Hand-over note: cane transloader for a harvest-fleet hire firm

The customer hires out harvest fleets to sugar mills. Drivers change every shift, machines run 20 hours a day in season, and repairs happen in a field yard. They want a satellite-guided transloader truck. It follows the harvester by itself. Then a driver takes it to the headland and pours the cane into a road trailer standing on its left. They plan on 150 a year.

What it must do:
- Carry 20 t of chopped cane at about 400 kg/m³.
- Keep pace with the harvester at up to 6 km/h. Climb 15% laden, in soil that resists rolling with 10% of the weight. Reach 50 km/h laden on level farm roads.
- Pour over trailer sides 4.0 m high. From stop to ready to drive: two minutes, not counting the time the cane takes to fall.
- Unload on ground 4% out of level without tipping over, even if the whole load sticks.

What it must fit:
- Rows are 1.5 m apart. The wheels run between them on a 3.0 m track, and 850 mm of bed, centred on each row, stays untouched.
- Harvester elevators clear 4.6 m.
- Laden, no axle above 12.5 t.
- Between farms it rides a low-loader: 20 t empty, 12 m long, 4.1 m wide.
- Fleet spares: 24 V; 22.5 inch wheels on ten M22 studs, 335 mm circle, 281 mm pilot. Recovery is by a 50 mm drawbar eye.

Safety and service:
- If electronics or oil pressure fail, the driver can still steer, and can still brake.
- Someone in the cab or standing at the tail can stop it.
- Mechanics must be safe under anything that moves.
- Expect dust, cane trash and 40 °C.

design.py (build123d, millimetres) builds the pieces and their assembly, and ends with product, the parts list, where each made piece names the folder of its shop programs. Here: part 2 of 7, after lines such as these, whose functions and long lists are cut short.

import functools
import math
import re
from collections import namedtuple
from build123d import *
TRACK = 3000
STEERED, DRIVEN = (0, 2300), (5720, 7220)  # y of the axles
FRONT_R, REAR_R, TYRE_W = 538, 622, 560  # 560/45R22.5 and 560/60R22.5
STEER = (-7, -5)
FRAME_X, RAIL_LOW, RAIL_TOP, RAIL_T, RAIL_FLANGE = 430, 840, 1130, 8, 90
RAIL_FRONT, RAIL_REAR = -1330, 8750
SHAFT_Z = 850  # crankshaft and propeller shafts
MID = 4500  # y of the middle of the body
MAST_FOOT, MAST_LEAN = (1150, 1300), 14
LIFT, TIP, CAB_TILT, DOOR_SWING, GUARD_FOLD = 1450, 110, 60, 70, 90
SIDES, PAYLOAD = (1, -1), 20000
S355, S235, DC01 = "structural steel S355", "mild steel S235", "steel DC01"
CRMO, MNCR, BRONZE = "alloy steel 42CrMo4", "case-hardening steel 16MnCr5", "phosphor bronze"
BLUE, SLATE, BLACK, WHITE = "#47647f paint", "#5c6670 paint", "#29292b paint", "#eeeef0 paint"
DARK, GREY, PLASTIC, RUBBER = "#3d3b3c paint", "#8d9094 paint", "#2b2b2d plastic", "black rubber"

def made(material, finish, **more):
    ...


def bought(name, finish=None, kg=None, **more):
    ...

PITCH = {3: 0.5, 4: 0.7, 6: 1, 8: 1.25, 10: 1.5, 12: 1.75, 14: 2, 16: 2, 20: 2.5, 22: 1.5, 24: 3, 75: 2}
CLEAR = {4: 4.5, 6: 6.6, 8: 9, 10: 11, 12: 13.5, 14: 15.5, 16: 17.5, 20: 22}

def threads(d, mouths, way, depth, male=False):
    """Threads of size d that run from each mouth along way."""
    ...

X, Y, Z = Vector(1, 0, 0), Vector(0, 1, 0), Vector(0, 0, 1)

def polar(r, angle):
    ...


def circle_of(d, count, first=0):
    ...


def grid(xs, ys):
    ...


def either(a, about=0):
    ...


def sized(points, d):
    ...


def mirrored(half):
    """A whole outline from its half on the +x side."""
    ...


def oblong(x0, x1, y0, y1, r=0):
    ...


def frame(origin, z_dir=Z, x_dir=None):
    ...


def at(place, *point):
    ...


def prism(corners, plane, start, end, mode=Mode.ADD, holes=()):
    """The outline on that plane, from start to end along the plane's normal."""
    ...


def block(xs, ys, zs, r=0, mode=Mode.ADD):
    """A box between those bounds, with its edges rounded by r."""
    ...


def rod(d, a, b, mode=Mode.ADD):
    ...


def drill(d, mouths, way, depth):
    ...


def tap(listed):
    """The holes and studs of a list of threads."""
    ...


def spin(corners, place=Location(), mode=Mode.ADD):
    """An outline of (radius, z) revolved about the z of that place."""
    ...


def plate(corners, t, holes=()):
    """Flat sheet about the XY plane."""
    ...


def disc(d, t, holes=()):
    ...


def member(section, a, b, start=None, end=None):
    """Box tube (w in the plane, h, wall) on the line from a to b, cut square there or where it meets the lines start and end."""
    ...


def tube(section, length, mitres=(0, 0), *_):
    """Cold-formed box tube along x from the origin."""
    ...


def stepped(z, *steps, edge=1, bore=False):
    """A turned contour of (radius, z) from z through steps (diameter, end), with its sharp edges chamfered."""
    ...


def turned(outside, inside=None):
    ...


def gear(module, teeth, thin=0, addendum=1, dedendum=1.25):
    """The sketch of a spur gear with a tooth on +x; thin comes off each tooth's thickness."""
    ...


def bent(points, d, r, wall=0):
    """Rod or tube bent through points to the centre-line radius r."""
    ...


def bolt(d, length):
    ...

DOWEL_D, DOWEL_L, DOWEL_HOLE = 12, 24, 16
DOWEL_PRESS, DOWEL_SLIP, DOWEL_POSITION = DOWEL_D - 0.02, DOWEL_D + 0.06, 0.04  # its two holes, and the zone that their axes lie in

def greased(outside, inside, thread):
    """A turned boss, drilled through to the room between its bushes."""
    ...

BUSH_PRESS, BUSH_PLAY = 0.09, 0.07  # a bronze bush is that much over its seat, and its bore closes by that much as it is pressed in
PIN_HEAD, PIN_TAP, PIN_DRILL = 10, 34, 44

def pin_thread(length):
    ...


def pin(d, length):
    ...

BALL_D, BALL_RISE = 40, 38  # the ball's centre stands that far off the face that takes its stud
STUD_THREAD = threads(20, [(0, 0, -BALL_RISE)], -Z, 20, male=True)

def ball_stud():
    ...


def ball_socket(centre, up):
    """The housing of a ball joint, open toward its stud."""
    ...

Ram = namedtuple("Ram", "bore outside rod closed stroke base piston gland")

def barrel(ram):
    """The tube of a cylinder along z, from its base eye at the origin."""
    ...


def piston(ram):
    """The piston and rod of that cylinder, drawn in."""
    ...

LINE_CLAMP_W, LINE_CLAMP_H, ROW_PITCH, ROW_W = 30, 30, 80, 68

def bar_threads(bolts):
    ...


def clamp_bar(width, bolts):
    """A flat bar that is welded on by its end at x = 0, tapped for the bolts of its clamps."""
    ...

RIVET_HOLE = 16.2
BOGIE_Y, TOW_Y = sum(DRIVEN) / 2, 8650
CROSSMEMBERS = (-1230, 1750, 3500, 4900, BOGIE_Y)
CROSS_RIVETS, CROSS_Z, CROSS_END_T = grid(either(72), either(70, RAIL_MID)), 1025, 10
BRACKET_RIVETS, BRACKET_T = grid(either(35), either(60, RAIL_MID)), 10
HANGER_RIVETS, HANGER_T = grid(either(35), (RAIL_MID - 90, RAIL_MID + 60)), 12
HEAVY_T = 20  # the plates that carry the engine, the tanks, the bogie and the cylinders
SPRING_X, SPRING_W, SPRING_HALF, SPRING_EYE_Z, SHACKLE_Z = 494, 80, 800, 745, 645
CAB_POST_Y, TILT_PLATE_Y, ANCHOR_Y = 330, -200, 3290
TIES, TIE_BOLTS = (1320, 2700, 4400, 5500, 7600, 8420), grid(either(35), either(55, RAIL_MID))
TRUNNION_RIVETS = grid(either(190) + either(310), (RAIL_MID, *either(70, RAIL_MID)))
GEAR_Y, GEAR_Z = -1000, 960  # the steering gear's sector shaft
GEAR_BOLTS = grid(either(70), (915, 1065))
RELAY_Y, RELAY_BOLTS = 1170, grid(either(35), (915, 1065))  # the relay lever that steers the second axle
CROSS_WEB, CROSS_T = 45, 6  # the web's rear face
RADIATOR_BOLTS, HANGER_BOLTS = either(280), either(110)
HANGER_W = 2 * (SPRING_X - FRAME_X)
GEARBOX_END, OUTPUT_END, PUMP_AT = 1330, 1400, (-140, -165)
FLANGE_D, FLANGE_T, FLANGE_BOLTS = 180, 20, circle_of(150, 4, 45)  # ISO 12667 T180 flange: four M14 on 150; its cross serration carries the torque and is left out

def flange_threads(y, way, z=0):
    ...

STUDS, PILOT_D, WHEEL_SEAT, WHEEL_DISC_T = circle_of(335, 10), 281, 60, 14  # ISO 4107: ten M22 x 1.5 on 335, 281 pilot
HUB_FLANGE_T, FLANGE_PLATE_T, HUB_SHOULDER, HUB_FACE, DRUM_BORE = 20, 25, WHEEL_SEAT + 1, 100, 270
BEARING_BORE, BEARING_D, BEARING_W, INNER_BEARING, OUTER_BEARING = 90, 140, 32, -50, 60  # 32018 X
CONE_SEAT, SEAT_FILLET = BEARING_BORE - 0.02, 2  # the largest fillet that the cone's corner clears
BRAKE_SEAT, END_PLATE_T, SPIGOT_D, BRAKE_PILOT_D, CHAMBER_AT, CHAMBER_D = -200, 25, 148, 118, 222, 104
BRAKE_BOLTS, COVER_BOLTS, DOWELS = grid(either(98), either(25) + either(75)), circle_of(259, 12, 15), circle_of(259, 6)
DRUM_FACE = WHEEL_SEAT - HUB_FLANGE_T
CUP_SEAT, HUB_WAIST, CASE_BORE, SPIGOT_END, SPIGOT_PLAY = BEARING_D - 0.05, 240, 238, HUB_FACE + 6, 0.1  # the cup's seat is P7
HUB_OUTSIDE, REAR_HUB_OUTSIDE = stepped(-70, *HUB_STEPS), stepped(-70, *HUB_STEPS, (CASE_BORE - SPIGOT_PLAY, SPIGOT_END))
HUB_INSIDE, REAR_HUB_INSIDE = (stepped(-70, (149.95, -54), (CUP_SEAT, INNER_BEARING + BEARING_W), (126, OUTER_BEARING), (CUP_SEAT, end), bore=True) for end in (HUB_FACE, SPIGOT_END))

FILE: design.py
HUB_THREADS, HUB_DRILL = threads(10, [(x, y, HUB_FACE) for x, y in COVER_BOLTS], -Z, 24), 32


@made(S355, BLACK)
def make_front_hub():
    return turned(HUB_OUTSIDE, HUB_INSIDE)


@made(S355, BLACK, threads=HUB_THREADS)
def make_rear_hub():
    """Its spigot centres the reduction case, and six dowels take the wheel's torque."""
    with BuildPart() as part:
        add(turned(REAR_HUB_OUTSIDE, REAR_HUB_INSIDE))
        drill(DOWEL_SLIP, [(x, y, HUB_FACE) for x, y in DOWELS], -Z, DOWEL_HOLE)
        tap(HUB_THREADS)
        drill(10 - PITCH[10], [t["from"] for t in HUB_THREADS], -Z, HUB_DRILL)
    return part.part


HUB_FLANGE_D, STUD_HOLE = 385, 23


@made(S355, BLACK)
def make_hub_flange():
    """It bears against the hub's shoulder; the wheel's seat, the drum's seat and pilot and the stud holes are machined after welding, true to the bearings."""
    outside = stepped(HUB_SHOULDER - FLANGE_PLATE_T, (DRUM_BORE - 0.2, DRUM_FACE), (HUB_FLANGE_D, WHEEL_SEAT), (PILOT_D - 0.2, HUB_SHOULDER), edge=0)
    with BuildPart() as part:
        add(turned(list(dict.fromkeys(outside))))
        drill(HUB_WAIST + 0.4, [(0, 0, 0)], Z, HUB_FACE)
        drill(STUD_HOLE, [(x, y, DRUM_FACE) for x, y in STUDS], Z, HUB_FLANGE_T)
    return part.part


BEARING = "taper roller bearing 32018 X, 90 x 140 x 32"


@bought(BEARING, "steel", 1.1, material="bearing steel 100Cr6")
def make_bearing_cone():
    r = BEARING_BORE / 2
    return turned([(55, 0), (55, 2), (65.25, 3), (58.5, BEARING_W - 2)], [(r + SEAT_FILLET, 0), (r, SEAT_FILLET), (r, BEARING_W - 2)])


@bought(BEARING, "steel", 0.6, material="bearing steel 100Cr6")
def make_bearing_cup():
    return turned([(BEARING_D / 2, 3), (BEARING_D / 2, BEARING_W)], [(65.3, 3), (58.05, BEARING_W)])


@bought("cassette seal 110 x 150 x 13", RUBBER, 0.3, material="rubber NBR")
def make_hub_seal():
    return turned([(75, 0), (75, 13)], [(55, 0), (55, 13)])


CAP_OUTSIDE = [(BEARING_D / 2 - 0.5, HUB_FACE - 7), (BEARING_D / 2, HUB_FACE - 6), (BEARING_D / 2, HUB_FACE), (76, HUB_FACE), (76, HUB_FACE + 4), (68, HUB_FACE + 6), (60, 150), (48, 158)]


@bought("hub cap 140", "#6a6664 paint", 0.7, material=DC01)
def make_hub_cap():
    with BuildPart() as part:
        spin([*CAP_OUTSIDE, (0, 158), (0, 155), (47, 155), (57, 148), (66, HUB_FACE), (66, HUB_FACE - 7)])
    return part.part


CONE_FACE, CONE_WASHER_T = OUTER_BEARING + BEARING_W, 6
NUT_D, NUT_T, FRONT_NUT, REAR_NUT = 75, 18, CONE_FACE + CONE_WASHER_T, 122
SPINDLE_BORE, RUN_OUT, SPIGOT_BEVEL, ROOT_FILLET = 50, 4, 11, 3
SPLINE_MODULE, SPINDLE_TEETH = 1.5, 57
NECK_D, NECK_R, NECK_FROM, NECK_TO = 80, 3, CONE_FACE - RUN_OUT, 103  # the hob's run-out between the bearing's seat and the spline
SPLINE_FROM = NECK_TO - 1


def spindle_contour(nut, *seat):
    """The spigot lies flush in the spindle plate; its two bevels make grooves that are welded right through from both sides and dressed flat"""
    spigot = stepped(BRAKE_SEAT - END_PLATE_T, (SPIGOT_D, BRAKE_SEAT), edge=SPIGOT_BEVEL)
    steps = stepped(BRAKE_SEAT, (BRAKE_PILOT_D, -90), (110, INNER_BEARING), (CONE_SEAT, CONE_FACE - RUN_OUT), *seat, (NUT_D, nut + NUT_T + 3))
    return [*spigot, (BRAKE_PILOT_D / 2, BRAKE_SEAT, ROOT_FILLET), *((*p, SEAT_FILLET) if p == (CONE_SEAT / 2, INNER_BEARING) else p for p in steps[2:])]


def spindle_thread(nut):
    return threads(NUT_D, [(0, 0, nut + NUT_T + 3)], -Z, NUT_T + 3, male=True)


FRONT_SPINDLE = spindle_contour(FRONT_NUT)
REAR_SPINDLE = spindle_contour(REAR_NUT, (SPLINE_MODULE * (SPINDLE_TEETH + 2), REAR_NUT - RUN_OUT))
REAR_SPINDLE_BORE = [(SPINDLE_BORE / 2, REAR_SPINDLE[k][1]) for k in (0, -1)]


@made(CRMO, BLACK, threads=spindle_thread(FRONT_NUT))
def make_front_spindle():
    return turned(FRONT_SPINDLE)


@made(CRMO, BLACK, threads=spindle_thread(REAR_NUT))
def make_rear_spindle():
    """Hollow for the half-shaft; a spline holds the ring gear against turning."""
    with BuildPart() as part:
        add(turned(REAR_SPINDLE, REAR_SPINDLE_BORE))
        spin(oblong(NECK_D / 2, BEARING_BORE, NECK_FROM, NECK_TO, NECK_R), mode=Mode.SUBTRACT)
        with BuildSketch(Plane.XY.offset(SPLINE_FROM)):
            Circle(BEARING_BORE)
            add(gear(SPLINE_MODULE, SPINDLE_TEETH), mode=Mode.SUBTRACT)
        extrude(amount=REAR_NUT - SPLINE_FROM, mode=Mode.SUBTRACT)
    return part.part


@bought("hardened support washer 75 x 108 x 6", "steel", 0.22, material="steel C45")
def make_cone_washer():
    """It carries the nut's push out to the face of the cone."""
    return turned(stepped(0, (108, CONE_WASHER_T), edge=0.5), [(NUT_D / 2 + 0.1, 0), (NUT_D / 2 + 0.1, CONE_WASHER_T)])


@bought("lock nut KMK 15 with locking screw, M75 x 2", "steel", 0.4, threads=threads(NUT_D, [(0, 0, 0)], Z, NUT_T))
def make_spindle_nut():
    """It sets the play of the wheel bearings."""
    with BuildPart() as part:
        add(turned(stepped(0, (98, NUT_T)), [(NUT_D / 2, 0), (NUT_D / 2, NUT_T)]))
        with PolarLocations(49, 4):
            Box(7, 8, 3 * NUT_T, mode=Mode.SUBTRACT)
    return part.part


# ---------------------------------------------------------------- hub reduction
# At the rated 5000 Nm on the sun each of five meshes carries 28 kN: 380 MPa at the root, 1400 MPa on the flank, and a third of the needles' static rating
MODULE, SUN, PLANET, RING, BACKLASH, PLANET_COUNT = 3, 24, 21, 66, 0.15, 5
ORBIT, HUB_RATIO = MODULE * (SUN + PLANET) / 2, 1 + RING / SUN
TEETH_FROM, TEETH_TO, COVER_SEAT, COVER_FACE = 158, 232, 239, 263
END_PLAY, CAGE_T, CAGE_D, CAGE_BORE, PLANET_WASHER_T = 0.3, 12, 188, 80, 1
POST_FROM, POST_BEVEL, PLANET_WAY = 68, 7, MODULE * (PLANET + 2) + 2
SUN_TO = TEETH_TO + PLANET_WASHER_T
SPLINE_TEETH, SPLINE_L = 28, 70
HALF_SHAFT_D, HALF_SHAFT_FROM = SPLINE_MODULE * (SPLINE_TEETH + 2), 30
HALF_SHAFT_L = TRACK / 2 + SUN_TO - HALF_SHAFT_FROM
RING_SPACES = dict(module=MODULE, teeth=RING, thin=-BACKLASH, addendum=1.25, dedendum=0.8)
SPLINE_SPACES = dict(module=SPLINE_MODULE, teeth=SPLINE_TEETH, thin=-0.12, addendum=1.1, dedendum=0.9)
RING_CARRIER_SPACES = dict(SPLINE_SPACES, teeth=SPINDLE_TEETH)
RING_TIPS, SPLINE_TIPS = MODULE * (RING - 1.6), SPLINE_MODULE * (SPLINE_TEETH - 1.8)
RING_D, RING_SEAT_D, RING_FROM, RING_TEETH_FROM = 232, 212, 112, TEETH_FROM - 2
RING_OUTSIDE = stepped(RING_FROM, (RING_D, TEETH_TO - 1))
RING_CARRIER = stepped(CONE_FACE, (108, SPIGOT_END + 2), (RING_D, RING_FROM), (RING_SEAT_D - 0.05, REAR_NUT))
RING_CARRIER_BORE = stepped(CONE_FACE, (BEARING_BORE, NECK_TO), (SPLINE_MODULE * (SPINDLE_TEETH - 1.8), REAR_NUT), edge=0.4, bore=True)
SUN_OUTSIDE = stepped(REAR_NUT + NUT_T + 3.5, (60, TEETH_FROM), (MODULE * (SUN + 2), SUN_TO), edge=0.5)
PLANET_PIN_D, PLANET_SEAT_D, CAGE_SEAT_D, NEEDLE_D = 32, 28, 34, 39
PLANET_OUTSIDE = stepped(TEETH_FROM, (MODULE * (PLANET + 2), TEETH_TO), edge=0.5)
PLANET_INSIDE = stepped(TEETH_FROM, (NEEDLE_D - 0.02, TEETH_TO), edge=0.5, bore=True)
CAGE_FROM, CAGE_TO, PLANET_SPOTS = TEETH_FROM - PLANET_WASHER_T - END_PLAY, SUN_TO + END_PLAY, circle_of(2 * ORBIT, PLANET_COUNT)
PLANET_PIN = stepped(CAGE_FROM - CAGE_T, (CAGE_SEAT_D + 0.06, CAGE_FROM), (PLANET_PIN_D - 0.01, CAGE_TO), (PLANET_SEAT_D + 0.06, COVER_FACE - 1), edge=0.6)
CASE_OUTSIDE, CASE_INSIDE = stepped(HUB_FACE, (PILOT_D - 1, COVER_SEAT)), stepped(HUB_FACE, (CASE_BORE, COVER_SEAT), bore=True)
CARRIER_OUTSIDE = stepped(CAGE_TO, (CASE_BORE - SPIGOT_PLAY, COVER_SEAT), (PILOT_D - 1, COVER_FACE))
PLUG_AT = (*polar(103, 30), COVER_FACE)
PLUG_THREAD = threads(16, [PLUG_AT], -Z, COVER_FACE - CAGE_TO)


@made(CRMO, "steel")
def make_half_shaft():
    """Splined from end to end, as it is too long to waist on the lathe"""
    with BuildPart() as part:
        extrude(gear(SPLINE_MODULE, SPLINE_TEETH), HALF_SHAFT_L, dir=Z)
    return part.part


@made(MNCR, "steel")
def make_sun_gear():
    with BuildPart() as part:
        extrude(Pos(0, 0, TEETH_FROM) * gear(MODULE, SUN, BACKLASH), SUN_TO - TEETH_FROM, dir=Z)
        add(turned(SUN_OUTSIDE[:3]))
        extrude(gear(**SPLINE_SPACES), SUN_TO + 1, dir=Z, mode=Mode.SUBTRACT)
    return part.part


@made(MNCR, "steel")
def make_planet_gear():
    with BuildPart() as part:
        extrude(Pos(0, 0, TEETH_FROM) * gear(MODULE, PLANET, BACKLASH), TEETH_TO - TEETH_FROM, dir=Z)
        add(turned(PLANET_INSIDE), mode=Mode.SUBTRACT)
    return part.part


@made(CRMO, "steel")
def make_ring_gear():
    """An open ring, so that the broach passes right through; it is welded on its carrier, away from the teeth."""
    with BuildPart() as part:
        add(turned(RING_OUTSIDE))
        rod(RING_SEAT_D, (0, 0, RING_FROM), (0, 0, RING_TEETH_FROM), Mode.SUBTRACT)
        extrude(Pos(0, 0, RING_TEETH_FROM) * gear(**RING_SPACES), TEETH_TO - RING_TEETH_FROM, dir=Z, mode=Mode.SUBTRACT)
    return part.part


@made(CRMO, "steel")
def make_ring_carrier():
    """The spindle nut clamps it against the outer bearing."""
    with BuildPart() as part:
        add(turned(RING_CARRIER, RING_CARRIER_BORE))
        extrude(gear(**RING_CARRIER_SPACES), REAR_NUT + 1, dir=Z, mode=Mode.SUBTRACT)
    return part.part


@bought("hardened thrust washer 32 x 52 x 1", "steel", 0.01, material="bearing steel 100Cr6")
def make_planet_washer():
    return disc(52, PLANET_WASHER_T, [(0, 0, PLANET_PIN_D + 0.1)])


@bought("set of three drawn cup needle bearings HK 3224, 32 x 39 x 24", "steel", 0.16, material="bearing steel 100Cr6")
def make_needle_bearing():
    return turned(*([(r, z) for z in (TEETH_FROM + 0.5, TEETH_TO - 0.5)] for r in (NEEDLE_D / 2, PLANET_PIN_D / 2 + 0.01)))


@made(MNCR, "steel")
def make_planet_pin():
    return turned(PLANET_PIN)


@made(S355, BLACK)
def make_reduction_case():
    """Both its faces, like the axle flanges, are sealed with anaerobic flange compound."""
    with BuildPart() as part:
        add(turned(CASE_OUTSIDE, CASE_INSIDE))
        drill(CLEAR[10], [(x, y, HUB_FACE) for x, y in COVER_BOLTS], Z, COVER_SEAT - HUB_FACE)
        for z, way in ((HUB_FACE, Z), (COVER_SEAT, -Z)):
            drill(DOWEL_PRESS, [(x, y, z) for x, y in DOWELS], way, DOWEL_HOLE)
    return part.part


@made(S355, BLACK, threads=PLUG_THREAD)
def make_planet_carrier():
    with BuildPart() as part:
        add(turned(CARRIER_OUTSIDE))
        drill(CLEAR[10], [(x, y, COVER_SEAT) for x, y in COVER_BOLTS], Z, 40)
        drill(DOWEL_SLIP, [(x, y, COVER_SEAT) for x, y in DOWELS], Z, DOWEL_HOLE)
        drill(PLANET_SEAT_D, [(x, y, TEETH_TO) for x, y in PLANET_SPOTS], Z, 40)
        tap(PLUG_THREAD)
    return part.part


@made(S355, BLACK)
def make_carrier_post():
    """It fills the wedge between two planets' ways in, on +y of the hub's axis. Both ends are bevelled all round and welded flush, as the planets leave no room for a fillet."""
    with BuildPart() as part:
        with BuildSketch(Plane.XY.offset(CAGE_FROM)):
            Circle(CAGE_D / 2)
            split(bisect_by=Plane.ZX.offset(POST_FROM))
            for angle in either(180 / PLANET_COUNT):
                Rectangle(PLANET_WAY, 2 * CAGE_D, angle, mode=Mode.SUBTRACT)
        extrude(amount=CAGE_TO - CAGE_FROM)
        chamfer(part.edges().filter_by(Plane.XY), POST_BEVEL)
    return part.part


@made(S355, BLACK)
def make_carrier_ring():
    """Welded on the posts, it holds the inner ends of the planet pins."""
    return disc(CAGE_D, CAGE_T, [(0, 0, CAGE_BORE), *sized(PLANET_SPOTS, CAGE_SEAT_D)])


@bought("oil filler and drain plug M16 with sealing ring", "zinc steel", 0.05, threads=threads(16, [(0, 0, 0)], -Z, 18, male=True))
def make_oil_plug():
    return bolt(16, 18)


# ---------------------------------------------------------------- drive axles and bogie
HEAD = "tandem axle drive head: spur drop gearbox, spiral bevel 30:18, differentials with air-operated dog locks"
DROP, DROP_MODULE, DROP_TEETH, BEVEL_RATIO = SHAFT_Z - REAR_R, 6, 38, 30 / 18
HEAD_X, HEAD_FRONT, HEAD_REAR, ARM_FLANGE_T, ARM_FLANGE_PLATE_T = 220, -490, 330, 39, 40
AXLE_BOLTS, AXLE_TUBE, ARM_FLANGE_D, ARM_PILOT_D, ARM_RELIEF = circle_of(290, 16, 180 / 16), (150, 200, 16), 345, 100, (130, 1)
HEAD_THREADS = [t for s in SIDES for t in threads(20, [(s * HEAD_X, y, z) for y, z in AXLE_BOLTS], -s * X, 35)]
INPUT_THREADS = flange_threads(HEAD_FRONT, Y) + flange_threads(HEAD_REAR, -Y)


def head_body(wall, mode):
    """The drive head's outside (wall 0) or its oil room."""
    spin([(0, wall - 150), (150 - wall, wall - 150), (215 - wall, -90, 60), (215 - wall, 90, 60), (150 - wall, 150 - wall), (0, 150 - wall)], frame((0, 0, 0), X), mode)
    prism(oblong(*either(140 - wall), wall - 140, DROP + 140 - wall, 139 - wall), Plane.XZ, 300 + wall, 420 - wall, mode)
    rod(210 - 2 * wall, (0, -320, 0), (0, -120, 0), mode)
    rod(200 - 2 * wall, (0, -320, DROP), (0, -170 - wall, DROP), mode)
    rod(120 - 2 * wall, (0, -200, DROP), (0, 270 - wall, DROP), mode)


@bought(HEAD, BLACK, 175, threads=HEAD_THREADS, material="ductile iron")
def make_drive_head():
    with BuildPart() as part:
        head_body(0, Mode.ADD)
        for s in SIDES:
            neck = stepped(140, (200, HEAD_X - 35), (ARM_FLANGE_D, HEAD_X), (ARM_PILOT_D - 0.06, HEAD_X + 15))
            add(turned(neck).moved(frame((0, 0, 0), s * X)))
        rod(70, (110, -90, 140), (165, -135, 210))  # lock cylinder
        head_body(14, Mode.SUBTRACT)
        drill(90.1, [(-HEAD_X + 20, 0, 0)], X, 2 * HEAD_X - 40)
        drill(70, [(-HEAD_X - 15, 0, 0)], X, 2 * HEAD_X + 30)
        drill(60.1, [(0, HEAD_FRONT, DROP)], Y, HEAD_REAR - HEAD_FRONT)
        drill(60.1, [(0, -416, 0)], Y, 20)
        spin([(30.05, 0), (95, 0), (95, 40), (30.05, 40)], frame((0, -260, 0), Y))  # pinion bearing wall
        tap(HEAD_THREADS)
    return part.part


def drop_gear(turn):
    extrude(Plane.XZ.offset(330) * gear(DROP_MODULE, DROP_TEETH, 0.5).rotate(Axis.Z, turn), 60, dir=-Y)


@bought(HEAD, "steel", 48, threads=INPUT_THREADS)
def make_input_shaft():
    """Input flange, drop gear, inter-axle differential and through shaft."""
    with BuildPart() as part:
        rod(60, (0, HEAD_FRONT, 0), (0, HEAD_REAR, 0))
        drop_gear(-90)
        rod(160, (0, -290, 0), (0, -184.2, 0))
        rod(90, (0, -405.8, 0), (0, -390, 0))
        for y in (HEAD_FRONT, HEAD_REAR - FLANGE_T):
            rod(FLANGE_D, (0, y, 0), (0, y + FLANGE_T, 0))
        tap(INPUT_THREADS)
    return part.part


@bought(HEAD, "steel", 30)
def make_bevel_pinion():
    with BuildPart() as part:
        spin([(0, -415.8), (30, -415.8), (30, -219.8), (45, -219.8), (45, -165), (78, -165), (147.5 / BEVEL_RATIO - 0.3, -147.5), (100 / BEVEL_RATIO - 0.3, -100), (0, -100)],
             frame((0, 0, 0), Y))
        drop_gear(90 + 180 / DROP_TEETH)
    return part.part


@bought(HEAD, "steel", 52)
def make_crown_wheel():
    """The 295 crown wheel on its differential cage, with the lock engaged as it is in the field."""
    with BuildPart() as part:
        spin([(0, -190), (45, -190), (45, -135.8), (62, -135.8), (62, -95), (85, -60), (85, 60), (100, 100 / BEVEL_RATIO + 0.3), (147.5, 147.5 / BEVEL_RATIO + 0.3),
              (140, 112), (62, 112), (62, 135.8), (45, 135.8), (45, 190), (0, 190)], frame((0, 0, 0), X))
        for s in SIDES:
            drill(HALF_SHAFT_D + 2, [(s * 190, 0, 0)], -s * X, 195 - HALF_SHAFT_FROM - SPLINE_L)
            extrude(Plane(origin=(s * (HALF_SHAFT_FROM - 0.5), 0, 0), x_dir=Y, z_dir=s * X) * gear(**SPLINE_SPACES), SPLINE_L, dir=s * X, mode=Mode.SUBTRACT)
    return part.part


def propeller_shaft(length):
    """Flange yokes, universal joints, sliding spline and tube, along y."""
    with BuildPart() as part:
        rod(90, (0, 100, 0), (0, length - 100, 0))
        for y, way in ((0, 1), (length, -1)):
            spin([(0, 0), (FLANGE_D / 2, 0), (FLANGE_D / 2, 12), (40, 12), (40, 125), (0, 125)], frame((0, y, 0), way * Y))
            rod(48, (-68, y + way * 70, 0), (68, y + way * 70, 0))
            rod(48, (0, y + way * 70, -68), (0, y + way * 70, 68))
            drill(CLEAR[14], [(a, y, b) for a, b in FLANGE_BOLTS], way * Y, 12)
        rod(108, (0, 170, 0), (0, 330, 0))
    return part.part


MAIN_SHAFT, CENTRE_BEARING_Y = "two-piece propeller shaft with centre bearing, 180 flanges", CROSSMEMBERS[2] + CROSS_WEB
CENTRE_THREADS = threads(12, [(x, 0, CROSS_Z - SHAFT_Z) for x in HANGER_BOLTS], Y, 30)


@bought(MAIN_SHAFT, BLACK, 78)
def make_propeller_shaft():
    y = CENTRE_BEARING_Y - OUTPUT_END + 130
    with BuildPart() as part:
        add(propeller_shaft(DRIVEN[0] + HEAD_FRONT - OUTPUT_END))
        rod(48, (-68, y, 0), (68, y, 0))
        rod(48, (0, y, -68), (0, y, 68))
    return part.part


@bought(MAIN_SHAFT, BLACK, 6, threads=CENTRE_THREADS)
def make_centre_bearing():
    with BuildPart() as part:
        prism(mirrored([(85, -85, 70), (85, 90), (135, 140), (135, 205)]), Plane.XZ, -45, 0, holes=[(0, 0, 90.1)])
        tap(CENTRE_THREADS)
    return part.part


@bought("inter-axle propeller shaft, 180 flanges", BLACK, 26)
def make_inter_axle_shaft():
    return propeller_shaft(DRIVEN[1] - DRIVEN[0] + HEAD_FRONT - HEAD_REAR)


END_PLATE_X = TRACK / 2 + BRAKE_SEAT - END_PLATE_T
END_PLATE_THREADS = threads(16, [(x, y, END_PLATE_T / 2) for x, y in BRAKE_BOLTS], -Z, END_PLATE_T)
ROD_HEIGHTS, ROD_INSET, ROD_OUTSET, ROD_W = (-240, 70), 160, 190, 60  # over the axle; from the trunnion and from the axle
ROD_HOLE = 24.5  # the lower rod's 77 kN at peak torque is held by the grip of an M24 on two faces
BUMP_X, BUMP_TRAVEL, SEAT, SEAT_L = 372, 50, (140, 120, 10), 100
BOGIE_SPRING_X, BOGIE_SPRING_W, TRUNNION_D = 520, 100, 140  # the springs also hold the axles sideways, so the trunnion takes the tandem's scrub in a turn
SADDLE_D, TRUNNION_WASHER_D, TRUNNION_WASHER_T = TRUNNION_D + 40, TRUNNION_D + 30, 25
TRUNNION_HALF = BOGIE_SPRING_X + BOGIE_SPRING_W / 2 + 0.5


def tapped_tube(section, length, listed):
    with BuildPart() as part:
        add(tube(section, length))
        tap(listed)
    return part.part


AXLE_THREAD = threads(12, [(BUMP_X - HEAD_X - ARM_FLANGE_T, 0, AXLE_TUBE[1] / 2)], -Z, AXLE_TUBE[2])
BUMP_STUD = threads(12, [(0, 0, 0)], -Z, 14, male=True)


@made(S355, BLACK, threads=AXLE_THREAD)
def make_axle_tube():
    return tapped_tube(AXLE_TUBE, END_PLATE_X - HEAD_X - ARM_FLANGE_T, AXLE_THREAD)


def bump_stop(axle_top):
    """It meets the rail before a tyre can meet its fender or the bin."""
    high = RAIL_LOW - BUMP_TRAVEL - axle_top
    with BuildPart() as part:
        spin([(0, 0), (40, 0), (40, 6), (32, high, 12), (0, high)])
        tap(BUMP_STUD)
    return part.part


@bought("bump stop 80 x 68 with M12 stud", RUBBER, 0.5, threads=BUMP_STUD)
def make_rear_bump_stop():
    return bump_stop(REAR_R + AXLE_TUBE[1] / 2)


@made(S355, BLACK)
def make_axle_flange():
    """Faced, and bored and relieved for the drive head's spigot, after welding."""
    with BuildPart() as part:
        add(disc(ARM_FLANGE_D, ARM_FLANGE_T, [(0, 0, ARM_PILOT_D), *sized(AXLE_BOLTS, CLEAR[20])]))
        drill(ARM_RELIEF[0], [(0, 0, -ARM_FLANGE_T / 2)], Z, ARM_RELIEF[1])
    return part.part


@made(S355, BLACK, threads=END_PLATE_THREADS)
def make_spindle_plate():
    """The face of a steering knuckle, and the end of a drive axle's arm."""
    return plate(oblong(-130, 130, -145, 145, 20), END_PLATE_T, [(0, 0, SPIGOT_D + 0.4), *sized(BRAKE_BOLTS, 16)])


LUG_HOLES, TRUNNION_HOLES = grid((ROD_OUTSET,), ROD_HEIGHTS), grid(either(ROD_INSET), [REAR_R + z for z in ROD_HEIGHTS])


@made(S355, BLACK)
def make_rod_lug():
    """Fits round the side and the bottom of the axle tube, and reaches toward the trunnion."""
    side, bottom, end, low = AXLE_TUBE[0] / 2 + 0.03, -AXLE_TUBE[1] / 2 - 0.03, ROD_OUTSET + 48, ROD_HEIGHTS[0] - 48
    corners = [(side, 68), (side, bottom, 2 * AXLE_TUBE[2]), (-40, bottom), (ROD_OUTSET - 50, low, 60), (end, low, 42), (end, ROD_HEIGHTS[1] + 48, 42)]
    return plate(corners, HEAVY_T, sized(LUG_HOLES, ROD_HOLE))


@made(S355, BLACK)
def make_spring_seat():
    """The spring's end slides in it, and can't lift off the axle."""
    return tube(SEAT, SEAT_L)


@made(S355, BLACK)
def make_trunnion_plate():
    holes = [*sized(CROSS_RIVETS + TRUNNION_RIVETS, RIVET_HOLE), *sized(TRUNNION_HOLES, ROD_HOLE), (0, REAR_R, TRUNNION_D + 0.4)]
    return plate(mirrored([(210, 332, 45), (210, 740, 80), (350, 865, 60), (350, 1100, 20)]), HEAVY_T, holes)


@made(S355, BLACK)
def make_trunnion_cheek():
    return plate(oblong(-210, 210, 332, 742, 45), HEAVY_T, [*sized(TRUNNION_HOLES, ROD_HOLE), (0, REAR_R, TRUNNION_D + 0.4)])


TRUNNION_THREADS = [t for s in SIDES for t in threads(20, [(0, 0, s * TRUNNION_HALF)], -s * Z, PIN_TAP)]


@made(S355, BLACK, threads=TRUNNION_THREADS)
def make_trunnion():
    with BuildPart() as part:
        Cylinder(TRUNNION_D / 2, 2 * TRUNNION_HALF)
        tap(TRUNNION_THREADS)
        for s in SIDES:
            drill(20 - PITCH[20], [(0, 0, s * TRUNNION_HALF)], -s * Z, PIN_DRILL)
    return part.part


@made(S355, "zinc steel")
def make_large_end_washer():
    """It keeps the spring's saddle on the trunnion against the side load."""
    return disc(TRUNNION_WASHER_D, TRUNNION_WASHER_T, [(0, 0, CLEAR[20])])


def leaves(lengths, t, start, way, width):
    """A stack of tapered leaves across x, the first on z = start."""
    for k, length in enumerate(lengths):
        a, b = start + way * k * t, start + way * (k + 1) * t
        prism(mirrored([(length / 2, a), (length / 2, (a + b) / 2 if k else b), (length / 2 - 70, b)]), Plane.YZ, -width / 2, width / 2)


@bought("bogie leaf spring pack, nine leaves 100 x 22, with bushed saddle and U-bolts", BLACK, 185, material="spring steel")
def make_bogie_spring():
    seat = AXLE_TUBE[1] / 2 + SEAT[2]
    with BuildPart() as part:
        leaves([1720, 1720, 1560, 1380, 1200, 1020, 840, 660, 480], 22, seat, 1, BOGIE_SPRING_W)
        prism(mirrored([(SADDLE_D / 2 + 10, -SADDLE_D / 2 - 10, 50), (150, 40), (150, seat)]), Plane.YZ, -BOGIE_SPRING_W / 2, BOGIE_SPRING_W / 2)
        for y in either(115):
            block(either(BOGIE_SPRING_W / 2 + 10), either(12, y), (30, seat + 220), 8)
        rod(SADDLE_D, (FRAME_X + HEAVY_T + 0.5 - BOGIE_SPRING_X, 0, 0), (0, 0, 0))
        drill(TRUNNION_D + 0.2, [(-80, 0, 0)], X, 160)
    return part.part


@bought("reaction rod with rubber bushes", BLACK, 9)
def make_reaction_rod():
    half = (DRIVEN[1] - BOGIE_Y - ROD_INSET - ROD_OUTSET) / 2
    with BuildPart() as part:
        rod(44, (-half, 0, 0), (half, 0, 0))
        for x in either(half):
            rod(84, (x, 0, -ROD_W / 2), (x, 0, ROD_W / 2))
        drill(24.2, [(x, 0, -ROD_W / 2) for x in either(half)], Z, ROD_W)
    return part.part


# ---------------------------------------------------------------- steered axles
KINGPIN_X, KINGPIN_D, BEAM = 1200, 50, (140, 180, 16)
TRAIL = 25  # the wheels run that far behind their kingpins, which centres them as 2.7 degrees of caster would
BEAM_TOP, BEAM_LOW, SPRING_PAD_T = FRONT_R + BEAM[1] / 2, FRONT_R - BEAM[1] / 2, 20
SPRING_SEAT = BEAM_TOP + SPRING_PAD_T
BOSS_D, BUSH_D, BUSH_L, LUG_T, LUG_GAP, THRUST_T = 110, 60, 60, 25, 110, 6
KINGPIN_SHIM_T, KNUCKLE_PLAY, KINGPIN_NIP = 2, 0.3, 0.2  # the end washer nips the lugs before it seats on the pin
BOSS_FROM, BOSS_TO = THRUST_T - LUG_GAP, LUG_GAP - KINGPIN_SHIM_T - KNUCKLE_PLAY
KINGPIN_L = 2 * (LUG_GAP + LUG_T) + KINGPIN_SHIM_T - KINGPIN_NIP
TRACK_ARM, STEERING_ARM, ASSIST_ARM, PITMAN = (-60, 300), (-300, 0), (-210, 0), 270
RELAY_ARMS = 140, 190  # the relay rod's balls on the pitman arm and on the relay lever
BOSS_OUTSIDE, BOSS_INSIDE = stepped(BOSS_FROM, (BOSS_D, BOSS_TO)), stepped(BOSS_FROM, (BUSH_D, BOSS_TO), bore=True)
BUSH_OUTSIDE, BUSH_INSIDE = stepped(0, (BUSH_D + BUSH_PRESS, BUSH_L), edge=0.8), stepped(0, (KINGPIN_D + BUSH_PLAY, BUSH_L), edge=0.8, bore=True)
THRUST_OUTSIDE, THRUST_INSIDE = stepped(0, (100, THRUST_T), edge=0.5), stepped(0, (KINGPIN_D + 0.5, THRUST_T), edge=0.5, bore=True)
SENSOR_X, CHEEK_T = -130, 10
SENSOR_BOLTS = grid((SENSOR_X,), either(25))
BEAM_HALF, KINGPIN_GREASE = KINGPIN_X - BOSS_D / 2 - 0.2, threads(6, [(0, BOSS_D / 2, 3)], -Y, 10)
PAD_THREAD, CENTRE_BOLT_D = threads(12, [(BUMP_X - SPRING_X, 0, SPRING_PAD_T / 2)], -Z, SPRING_PAD_T), 20


@made(S355, BLACK)
def make_axle_beam():
    return tube(BEAM, 2 * BEAM_HALF)

@made(S355, BLACK, threads=PAD_THREAD)
def make_spring_pad():
    """Its hole takes the spring's centre bolt, which locates the axle; its inner end carries the bump stop."""
    return plate(oblong(BUMP_X - SPRING_X - 48, SPRING_W / 2 + 8, -50, 50, 10), SPRING_PAD_T, [(0, 0, CENTRE_BOLT_D + 0.4), (BUMP_X - SPRING_X, 0, 12)])


@bought("bump stop 80 x 142 with M12 stud", RUBBER, 1, threads=BUMP_STUD)
def make_front_bump_stop():
    return bump_stop(SPRING_SEAT)


DAMPER_LUG, DAMPER_EYE_W = 70, 35  # from a lug's foot to its hole
DAMPER_EYES = (610, BEAM_TOP + DAMPER_LUG), (FRAME_X + BRACKET_T + DAMPER_LUG, 1035)
# The brake lines rise from a clamp on the frame in a free arch, and come down into the top of the chamber on the kingpin's axis
BRAKE_ARM_Y, BRAKE_ARM_Z, BRAKE_ROW, BRAKE_RISE, BRAKE_FALL, BRAKE_CROWN = 105, 940, 210, 50, 70, (910, 70, 1065)
BRAKE_ARM_BOLTS = [(BRAKE_ROW + x, y) for x, y in circle_of(ROW_PITCH, 2, 90 + BRAKE_RISE)]


@made(S355, BLACK)
def make_damper_plate():
    """It reaches back past the damper to carry the brake hose arm."""
    return plate(oblong(-60, BRAKE_ARM_Y + 25, 890, 1085, 12), BRACKET_T, sized(BRACKET_RIVETS, RIVET_HOLE))


@made(S355, BLACK, threads=bar_threads(BRAKE_ARM_BOLTS))
def make_brake_hose_arm():
    return clamp_bar(80, BRAKE_ARM_BOLTS)


@made(S355, BLACK, threads=threads(20, [(0, 0, HEAVY_T / 2)], -Z, HEAVY_T))
def make_damper_lug():
    return plate(mirrored([(40, -DAMPER_LUG), (32, 32, 28)]), HEAVY_T, [(0, 0, 20)])


@bought("telescopic damper with rubber-bushed eyes, 300 to 440 long", BLACK, 3.5)
def make_damper():
    length = math.dist(*DAMPER_EYES)
    with BuildPart() as part:
        add(turned(stepped(15, (24, 80), (54, 0.55 * length), (64, length - 60), (24, length - 15))))
        for z in (0, length):
            rod(52, (0, -DAMPER_EYE_W / 2, z), (0, DAMPER_EYE_W / 2, z))
        drill(20.2, [(0, -DAMPER_EYE_W / 2, z) for z in (0, length)], Y, DAMPER_EYE_W)
    return part.part


@made(S355, BLACK)
def make_beam_cheek():
    return plate([(68, -72, 60), (68, 72, 60), (-260, 40, 20), (-260, -40, 20)], CHEEK_T, [(0, 0, BOSS_D + 0.4)])


SENSOR_THREADS = threads(6, [(x, y, CHEEK_T / 2) for x, y in SENSOR_BOLTS], -Z, CHEEK_T)


@made(S355, BLACK, threads=SENSOR_THREADS)
def make_sensor_cheek():
    with BuildPart() as part:
        add(make_beam_cheek())
        tap(SENSOR_THREADS)
    return part.part


TARGET_BOLTS, TARGET_FOOT, TARGET_H, SENSOR_GAP = grid((0,), either(48)), 6, PIN_HEAD + 5, 2
TARGET_THREADS, TARGET_DRILL = threads(6, [(*p, LUG_T / 2) for p in TARGET_BOLTS], -Z, 13), 18


@bought("position magnet of the steering angle sensor, in its holder", "aluminium", 0.06)
def make_sensor_target():
    """It bridges the kingpin's head and is bolted to the knuckle, so that a pin that creeps round doesn't shift the zero."""
    arch = KINGPIN_D / 2 + 10
    with BuildPart() as part:
        prism(oblong(-12, 12, *either(TARGET_BOLTS[1][1] + 9), 6), Plane.XY, 0, TARGET_FOOT, holes=sized(TARGET_BOLTS, CLEAR[6]))
        block(either(12), either(arch + 4), (0, TARGET_H))
        block(either(12), either(arch), (0, PIN_HEAD + 1), mode=Mode.SUBTRACT)
    return part.part


@bought("contactless steering angle sensor 5 V", PLASTIC, 0.4)
def make_angle_sensor():
    top = LUG_GAP + LUG_T + TARGET_H + SENSOR_GAP - BEAM[1] / 2 - CHEEK_T
    with BuildPart() as part:
        prism(oblong(SENSOR_X - 15, SENSOR_X + 15, -35, 35, 6), Plane.XY, 0, 8, holes=sized(SENSOR_BOLTS, CLEAR[6]))
        block(either(10, SENSOR_X), either(12), (8, top + 9))
        block((SENSOR_X, 0), either(12), (top + 1, top + 9))
        rod(44, (0, 0, top), (0, 0, top + 11))
    return part.part


@made(S355, BLACK, threads=KINGPIN_GREASE)
def make_kingpin_boss():
    return greased(BOSS_OUTSIDE, BOSS_INSIDE, KINGPIN_GREASE)


@made(BRONZE, "bronze")
def make_kingpin_bush():
    return turned(BUSH_OUTSIDE, BUSH_INSIDE)


@made(BRONZE, "bronze")
def make_thrust_washer():
    return turned(THRUST_OUTSIDE, THRUST_INSIDE)


@made(CRMO, "steel", threads=pin_thread(KINGPIN_L))
def make_kingpin():
    return pin(KINGPIN_D, KINGPIN_L)


@bought("pack of shim rings DIN 988 50 x 62, 2 thick", "steel", 0.016, material=DC01)
def make_kingpin_shim():
    """Made up from 0 to 4 thick to suit the knuckle as welded: one pack sets its end play, the other the end washer's nip. It is drawn as one ring"""
    return turned(*([(d / 2, z) for z in (0, KINGPIN_SHIM_T)] for d in (62, KINGPIN_D + 0.2)))


LUG_FACE = END_PLATE_X - KINGPIN_X


def lug(inner, *stud):
    """A lug of the knuckle about its kingpin, butting on the spindle plate at +x; the knuckle's two lugs are bored in line after welding."""
    return plate([(LUG_FACE, -95), (LUG_FACE, 95), *inner], LUG_T, [(0, 0, KINGPIN_D), *sized(stud, 20)])


def stud_thread(point):
    return threads(20, [(*point, LUG_T / 2)], -Z, LUG_T)


UPPER_LUG = [(-58, 55, 45), (-58, -55, 45)]


@made(S355, BLACK, threads=TARGET_THREADS)
def make_upper_lug():
    with BuildPart() as part:
        add(lug(UPPER_LUG))
        tap(TARGET_THREADS)
        drill(6 - PITCH[6], [t["from"] for t in TARGET_THREADS], -Z, TARGET_DRILL)
    return part.part


@made(S355, BLACK, threads=stud_thread(STEERING_ARM) + stud_thread(ASSIST_ARM))
def make_steering_lug():
    return lug([(STEERING_ARM[0] - 38, 34, 30), (STEERING_ARM[0] - 38, -34, 30)], STEERING_ARM, ASSIST_ARM)


@made(S355, BLACK, threads=stud_thread(TRACK_ARM))
def make_track_lug():
    x, y = TRACK_ARM
    return lug([(10, 125, 40), (x + 34, y + 38, 28), (x - 38, y + 38, 28), (-60, -55, 45)], TRACK_ARM)


TIE_L = 2 * (KINGPIN_X + TRACK_ARM[0])
TRACK_ROD, DRAG_LINK = "track rod with two ball joints", "drag link with two ball joints"
STEERING_GEAR = "hydraulic servo steering gearbox 20:1, recirculating ball, with built-in cylinder, ports for an assist cylinder, autopilot valve and pitman arm"


@bought(TRACK_ROD, BLACK, 19)
def make_track_rod():
    with BuildPart() as part:
        rod(46, (70, 0, 8), (TIE_L - 70, 0, 8))
        rod(30, (0, 0, 8), (TIE_L, 0, 8))
        for x in (0, TIE_L):
            ball_socket((x, 0, 0), Z)
    return part.part


@bought(TRACK_ROD, "steel", 0.5, threads=STUD_THREAD)
def make_track_stud():
    return ball_stud()


def knuckle(axle, side, angle):
    """The place of a knuckle: on its kingpin, with x outward."""
    return Pos(side * KINGPIN_X, STEERED[axle], FRONT_R) * Rot(0, 0, angle + (side < 0) * 180)


def track_ball(axle, side, angle):
    return at(knuckle(axle, side, angle), TRACK_ARM[0], side * TRACK_ARM[1], BALL_RISE - LUG_GAP)


def steer_angle(axle, side):
    """The left knuckle's angle is given; the track rod sets the right one's."""
    angle = STEER[axle]
    for _ in range(30 * (side < 0)):
        error = (track_ball(axle, 1, STEER[axle]) - track_ball(axle, -1, angle)).length - TIE_L
        angle -= math.degrees(error / TRACK_ARM[1])
    return angle


KNUCKLES = [(axle, side, knuckle(axle, side, steer_angle(axle, side))) for axle in (0, 1) for side in SIDES]
ARM_BALLS = [at(knuckle(axle, 1, STEER[axle]), *STEERING_ARM, LUG_GAP + LUG_T + BALL_RISE) for axle in (0, 1)]
ASSIST_BALL = at(knuckle(1, 1, STEER[1]), *ASSIST_ARM, LUG_GAP + LUG_T + BALL_RISE)
PITMAN_X = 670
PITMAN_SWING, RELAY_SWING = (math.degrees(math.asin((ball.Y - y) / PITMAN)) for ball, y in zip(ARM_BALLS, STEERED))
SECTOR, RELAY = (Pos(0, y, GEAR_Z) * Rot(swing, 0, 0) for y, swing in ((GEAR_Y, PITMAN_SWING), (RELAY_Y, RELAY_SWING)))
LEVER_BALLS = [at(lever, PITMAN_X + BALL_RISE, 0, -PITMAN) for lever in (SECTOR, RELAY)]
RELAY_BALLS = [at(lever, PITMAN_X + BALL_RISE, 0, -r) for lever, r in zip((SECTOR, RELAY), RELAY_ARMS)]
COLUMN = Pos(560, GEAR_Y + 75, GEAR_Z) * Rot(-10, 0, 0)  # z runs up the steering column
WORM_END, LOWER_JOINT, UPPER_JOINT, WHEEL_Z = 205, 250, 960, 1290
WORM_SQUARE = 22
GEAR_THREADS = threads(16, [(FRAME_X, y, z - GEAR_Z) for y, z in GEAR_BOLTS], X, 35)
RELAY_THREADS = threads(16, [(FRAME_X, y, z - GEAR_Z) for y, z in RELAY_BOLTS], X, 35)
LEVER_THREADS = [threads(20, [(PITMAN_X, 0, -PITMAN), (PITMAN_X, 0, -r)], -X, 30) for r in RELAY_ARMS]


@bought(STEERING_GEAR, BLACK, 34, threads=GEAR_THREADS)
def make_steering_gear():
    worm = Pos(0, -GEAR_Y, -GEAR_Z) * COLUMN
    with BuildPart() as part:
        block((FRAME_X, FRAME_X + 45), either(95), (-75, 130))
        rod(150, (FRAME_X + 20, 0, 0), (PITMAN_X - 32, 0, 0))
        spin([(0, -110), (52, -110), (52, 150), (34, 170), (0, 170)], worm)
        drill(90, [(520, 0, 0)], X, 80)
        drill(58.1, [(500, 0, 0)], X, 150)
        spin([(0, -70), (29.6, -70), (29.6, 70), (15.05, 70), (15.05, 171), (0, 171)], worm, Mode.SUBTRACT)
        tap(GEAR_THREADS)
    return part.part


def drop_arm(listed):
    """A lever that hangs from its shaft."""
    with BuildPart() as part:
        rod(58, (500.2, 0, 0), (PITMAN_X, 0, 0))
        rod(88, (520.2, 0, 0), (599.8, 0, 0))
        prism(mirrored([(30, -PITMAN - 32, 27), (55, 52, 48)]), Plane.YZ, PITMAN_X - 30, PITMAN_X)
        tap(listed)
    return part.part


@bought(STEERING_GEAR, BLACK, 9, threads=LEVER_THREADS[0])
def make_pitman_arm():
    return drop_arm(LEVER_THREADS[0])


@bought(STEERING_GEAR, "steel", 3)
def make_steering_worm():
    with BuildPart() as part:
        spin([(0, -69.8), (29, -69.8), (29, 69.8), (15, 69.8), (15, WORM_END - 30), (0, WORM_END - 30)])
        block(either(WORM_SQUARE / 2), either(WORM_SQUARE / 2), (WORM_END - 30, WORM_END))
    return part.part


RELAY_LEVER, RELAY_ROD = "twin-steer relay lever in its bearing bracket", "relay rod with two ball joints"


@bought(RELAY_LEVER, BLACK, 14, threads=RELAY_THREADS)
def make_relay_bracket():
    with BuildPart() as part:
        block((FRAME_X, FRAME_X + 45), either(58), (-75, 130))
        rod(112, (FRAME_X + 20, 0, 0), (PITMAN_X - 32, 0, 0))
        drill(90, [(520, 0, 0)], X, 80)
        drill(58.1, [(500, 0, 0)], X, 150)
        tap(RELAY_THREADS)
    return part.part


@bought(RELAY_LEVER, BLACK, 9, threads=LEVER_THREADS[1])
def make_relay_lever():
    return drop_arm(LEVER_THREADS[1])


@bought(RELAY_ROD, BLACK, 16)
def make_relay_rod():
    """It ties the second axle to the steering wheel, with or without oil pressure and current."""
    end, out = RELAY_BALLS[1] - RELAY_BALLS[0], X * 8
    with BuildPart() as part:
        rod(46, out + end.normalized() * 120, out + end - end.normalized() * 120)
        rod(30, out, out + end)
        for ball in ((0, 0, 0), end):
            ball_socket(ball, X)
    return part.part


@bought(RELAY_ROD, "steel", 0.5, threads=STUD_THREAD)
def make_relay_stud():
    return ball_stud()


def drag_link(axle):
    end = ARM_BALLS[axle] - LEVER_BALLS[axle]
    with BuildPart() as part:
        add(bent([(8, 0, 0), (8, 130, 0), end + Vector(0, 0, 8)], 32, 150))
        ball_socket((0, 0, 0), X)
        ball_socket(end, Z)
    return part.part


@bought(DRAG_LINK, BLACK, 8)
def make_drag_link():
    return drag_link(0)


@bought(DRAG_LINK, BLACK, 9)
def make_rear_drag_link():
    return drag_link(1)


@bought(DRAG_LINK, "steel", 0.5, threads=STUD_THREAD)
def make_drag_stud():
    return ball_stud()


ANCHOR_X = 620
ANCHOR_BALL = Vector(ANCHOR_X, ANCHOR_Y, ARM_BALLS[1].Z)
STEER_RAM, STEER_CYLINDER = Ram(63, 78, 36, 850, 320, 60, 50, 60), "steering assist cylinder 63/36 x 320, 180 bar, with ball joints"
TILT_RAM, TILT_CYLINDER = Ram(50, 62, 32, 850, 550, 60, 40, 50), "cab tilt cylinder 50/32 x 550 with hand pump and ball joints"


@made(S355, BLACK, threads=stud_thread((ANCHOR_X, 0)))
def make_anchor_lug():
    """Its long root spreads the cylinder's push over the width of the plate."""
    root = FRAME_X + HEAVY_T
    return plate([(root, -60), (ANCHOR_X + 42, -39, 32), (ANCHOR_X + 42, 42, 32), (root + 20, 300), (root, 300)], LUG_T, [(ANCHOR_X, 0, 20)])


def ball_barrel(ram):
    with BuildPart() as part:
        barrel(ram)
        rod(30, (8, 0, 0), (8, 0, ram.base - 5))
        ball_socket((0, 0, 0), X)
    return part.part


def ball_rod(ram):
    with BuildPart() as part:
        piston(ram)
        rod(26, (4, 0, ram.closed - 40), (4, 0, ram.closed))
        ball_socket((0, 0, ram.closed), X)
    return part.part


@bought(STEER_CYLINDER, BLACK, 11)
def make_steering_barrel():
    return ball_barrel(STEER_RAM)


@bought(STEER_CYLINDER, "chrome", 7)
def make_steering_rod():
    return ball_rod(STEER_RAM)


@bought(STEER_CYLINDER, "steel", 0.5, threads=STUD_THREAD)
def make_steering_stud():
    return ball_stud()


@bought(TILT_CYLINDER, BLACK, 8)
def make_tilt_barrel():
    return ball_barrel(TILT_RAM)


@bought(TILT_CYLINDER, "chrome", 5)
def make_tilt_rod():
    return ball_rod(TILT_RAM)


@bought(TILT_CYLINDER, "steel", 0.5, threads=STUD_THREAD)
def make_tilt_stud():
    return ball_stud()


LEAF_T, U_BOLT_Y, U_BOLT_R, CLAMP_T = 24, 92, SPRING_W / 2 + 10.1, 20
SPRING_TOP = SPRING_SEAT + 4 * LEAF_T
SPRING_BOLTS = (-SPRING_HALF, SPRING_EYE_Z), (SPRING_HALF, SHACKLE_Z)
U_BOLT_END = BEAM_LOW - CLAMP_T - 30 - SPRING_TOP
U_BOLT_THREADS = threads(20, [(x, 0, U_BOLT_END) for x in either(U_BOLT_R)], Z, 50, male=True)


@bought("parabolic leaf spring, four leaves 80 x 24, with bushed eyes, rear shackle, centre bolt and saddle", BLACK, 72, material="spring steel")
def make_front_spring():
    with BuildPart() as part:
        leaves([2 * SPRING_HALF, 1420, 1120, 720], LEAF_T, SPRING_TOP, -1, SPRING_W)
        rod(CENTRE_BOLT_D, (0, 0, SPRING_SEAT - 15), (0, 0, SPRING_SEAT))
        rod(SPRING_W, (0, -115, SPRING_TOP), (0, 115, SPRING_TOP))
        for y in either(SPRING_HALF):
            rod(76, (-SPRING_W / 2, y, SPRING_EYE_Z - 4), (SPRING_W / 2, y, SPRING_EYE_Z - 4))
        for s in SIDES:  # the links of the shackle
            prism(oblong(*either(28, SPRING_HALF), SHACKLE_Z - 28, SPRING_EYE_Z + 24, 26), Plane.YZ, s * SPRING_W / 2, s * (HANGER_W / 2 - HANGER_T - 2))
        for y, z in SPRING_BOLTS:
            rod(36, (HANGER_T - HANGER_W / 2, y, z), (HANGER_W / 2 - HANGER_T, y, z))
        drill(20.2, [(-HANGER_W / 2, y, z) for y, z in SPRING_BOLTS], X, HANGER_W)
    return part.part


@bought("U-bolt M20, class 10.9", "blackened steel", 1.8, threads=U_BOLT_THREADS)
def make_u_bolt():
    with BuildPart() as part:
        with BuildSketch(Plane.XY):
            with Locations((U_BOLT_R, 0)):
                Circle(10)
        revolve(axis=Axis((0, 0, 0), -Y), revolution_arc=180)
        for x in either(U_BOLT_R):
            rod(20, (x, 0, 0), (x, 0, U_BOLT_END))
    return part.part


@made(S355, BLACK)
def make_spring_clamp():
    return plate(oblong(-85, 85, -125, 125, 20), CLAMP_T, sized(grid(either(U_BOLT_R), either(U_BOLT_Y)), CLEAR[20]))


# ---------------------------------------------------------------- subframe and masts
MAST = Pos(*MAST_FOOT) * Rot(0, 0, -MAST_LEAN)  # in a plane across the truck: v out from the mast's middle, u up along it
UP_MAST, OUT_OF_MAST = (Vector(a, 0, b) for a, b in (polar(1, 90 - MAST_LEAN), polar(1, -MAST_LEAN)))


def mast(v, u):
    return tuple(at(MAST, v, u))[:2]


def mast_line(v):
    return mast(v, 0), mast(v, 1000)


def mast_plane(v):
    """A plane along the truck that leans with the masts; its own x and y are the truck's y and u."""
    x, z = mast(v, 0)
    return frame((x, 0, z), OUT_OF_MAST, Y)


def ends(reach):
    """The y of a front piece and of its rear twin."""
    return either(reach, MID)


MAST_Y, COLUMN_TUBE, PAD_T, SHIM_T, PAD_PLAY, MAST_T = 3510, (280, 220, 16), 15, 5, 0.5, 25
PADS, PAD, PAD_SCREWS, PAD_SHIFT = (-680, 330), (250, 100), either(75), 25  # the side pads run near the mast's back
PAD_SERVICE_U = 450  # both rows of pads can be brought to this height
MAST_INSIDE = COLUMN_TUBE[0] / 2 + SHIM_T + PAD_T + PAD_PLAY
MAST_HALF, MAST_BACK, MAST_LIP, MAST_TIE_T = MAST_INSIDE + MAST_T, COLUMN_TUBE[1] / 2 + SHIM_T + PAD_T + PAD_PLAY + MAST_T, 150, 12
MAST_FROM, MAST_TO, MAST_RIBS, MAST_TIE_TO = -850, 1990, (640, 1000, 1340, 1940), 135
COLUMN_FROM, SAFETY_PIN_D, HOLDER, HOLDER_U = MAST_FROM + 30, 40, (50, 50, 4), (-60, 90)
SUB, OUTRIGGER, SUB_CROSS = (250, 100, 10), (250, 300, 10), (150, 100, 6)
SUB_X, SUB_Z, SUB_TOP = FRAME_X - SUB[1] / 2, RAIL_TOP + SUB[0] / 2, RAIL_TOP + SUB[0]
SUB_HALF, SUB_TAIL = MAST_Y - OUTRIGGER[1] / 2, MID + MAST_Y + OUTRIGGER[1] / 2
SUB_CROSSES = [MID + k * 1200 for k in range(-2, 3)]
OUTRIGGER_BAR = member(OUTRIGGER, (-FRAME_X, SUB_Z), (0, SUB_Z), end=mast_line(-MAST_HALF))
RAM_V, RAM_FOOT, RAM_EYE, CLEVIS_T, CLEVIS_GAP, RAM_PIN_D = -290, 130, 2340, 20, 240, 60
CLEVIS = either((CLEVIS_GAP + CLEVIS_T) / 2)
CLEVIS_W, PIN_SHIM_T, RAM_PIN_FLOAT = CLEVIS_GAP + 2 * CLEVIS_T, 2.5, 0.3  # the pin stands out of the widest clevis that plate and saw give
RAM_PIN_L = CLEVIS_W + PIN_SHIM_T + RAM_PIN_FLOAT


@made(S355, BLUE)
def make_subframe_rail():
    return tube(SUB, SUB_HALF)


@made(S355, BLUE)
def make_subframe_tail():
    return tube(SUB, RAIL_REAR - SUB_TAIL)


@made(S355, BLUE)
def make_subframe_cross():
    return tube(SUB_CROSS, 2 * FRAME_X - 2 * SUB[1])


@made(S355, BLUE)
def make_outrigger():
    return tube(*OUTRIGGER_BAR)


@made(S355, BLUE)
def make_tie_plate():
    return plate(oblong(-70, 70, 890, 1330, 15), 10, sized(TIE_BOLTS, CLEAR[16]))


@made(S355, BLUE)
def make_mast_back():
    """With its two flanges it makes a channel that opens toward the bin, about the column that slides in it."""
    return plate(oblong(-MAST_INSIDE, MAST_INSIDE, MAST_FROM, MAST_TO), MAST_T)


@made(S355, BLUE)
def make_mast_flange():
    """The safety pin goes through both flanges, under the raised column; a key reaches the pads' screws through the two smaller holes"""
    holes = [(0, COLUMN_FROM + LIFT - SAFETY_PIN_D / 2 - 10, SAFETY_PIN_D + 2), *[(-PAD_SHIFT, PAD_SERVICE_U + u, 26) for u in PAD_SCREWS]]
    return plate(oblong(-MAST_BACK - 20, MAST_LIP, MAST_FROM, MAST_TO, 10), MAST_T, holes)
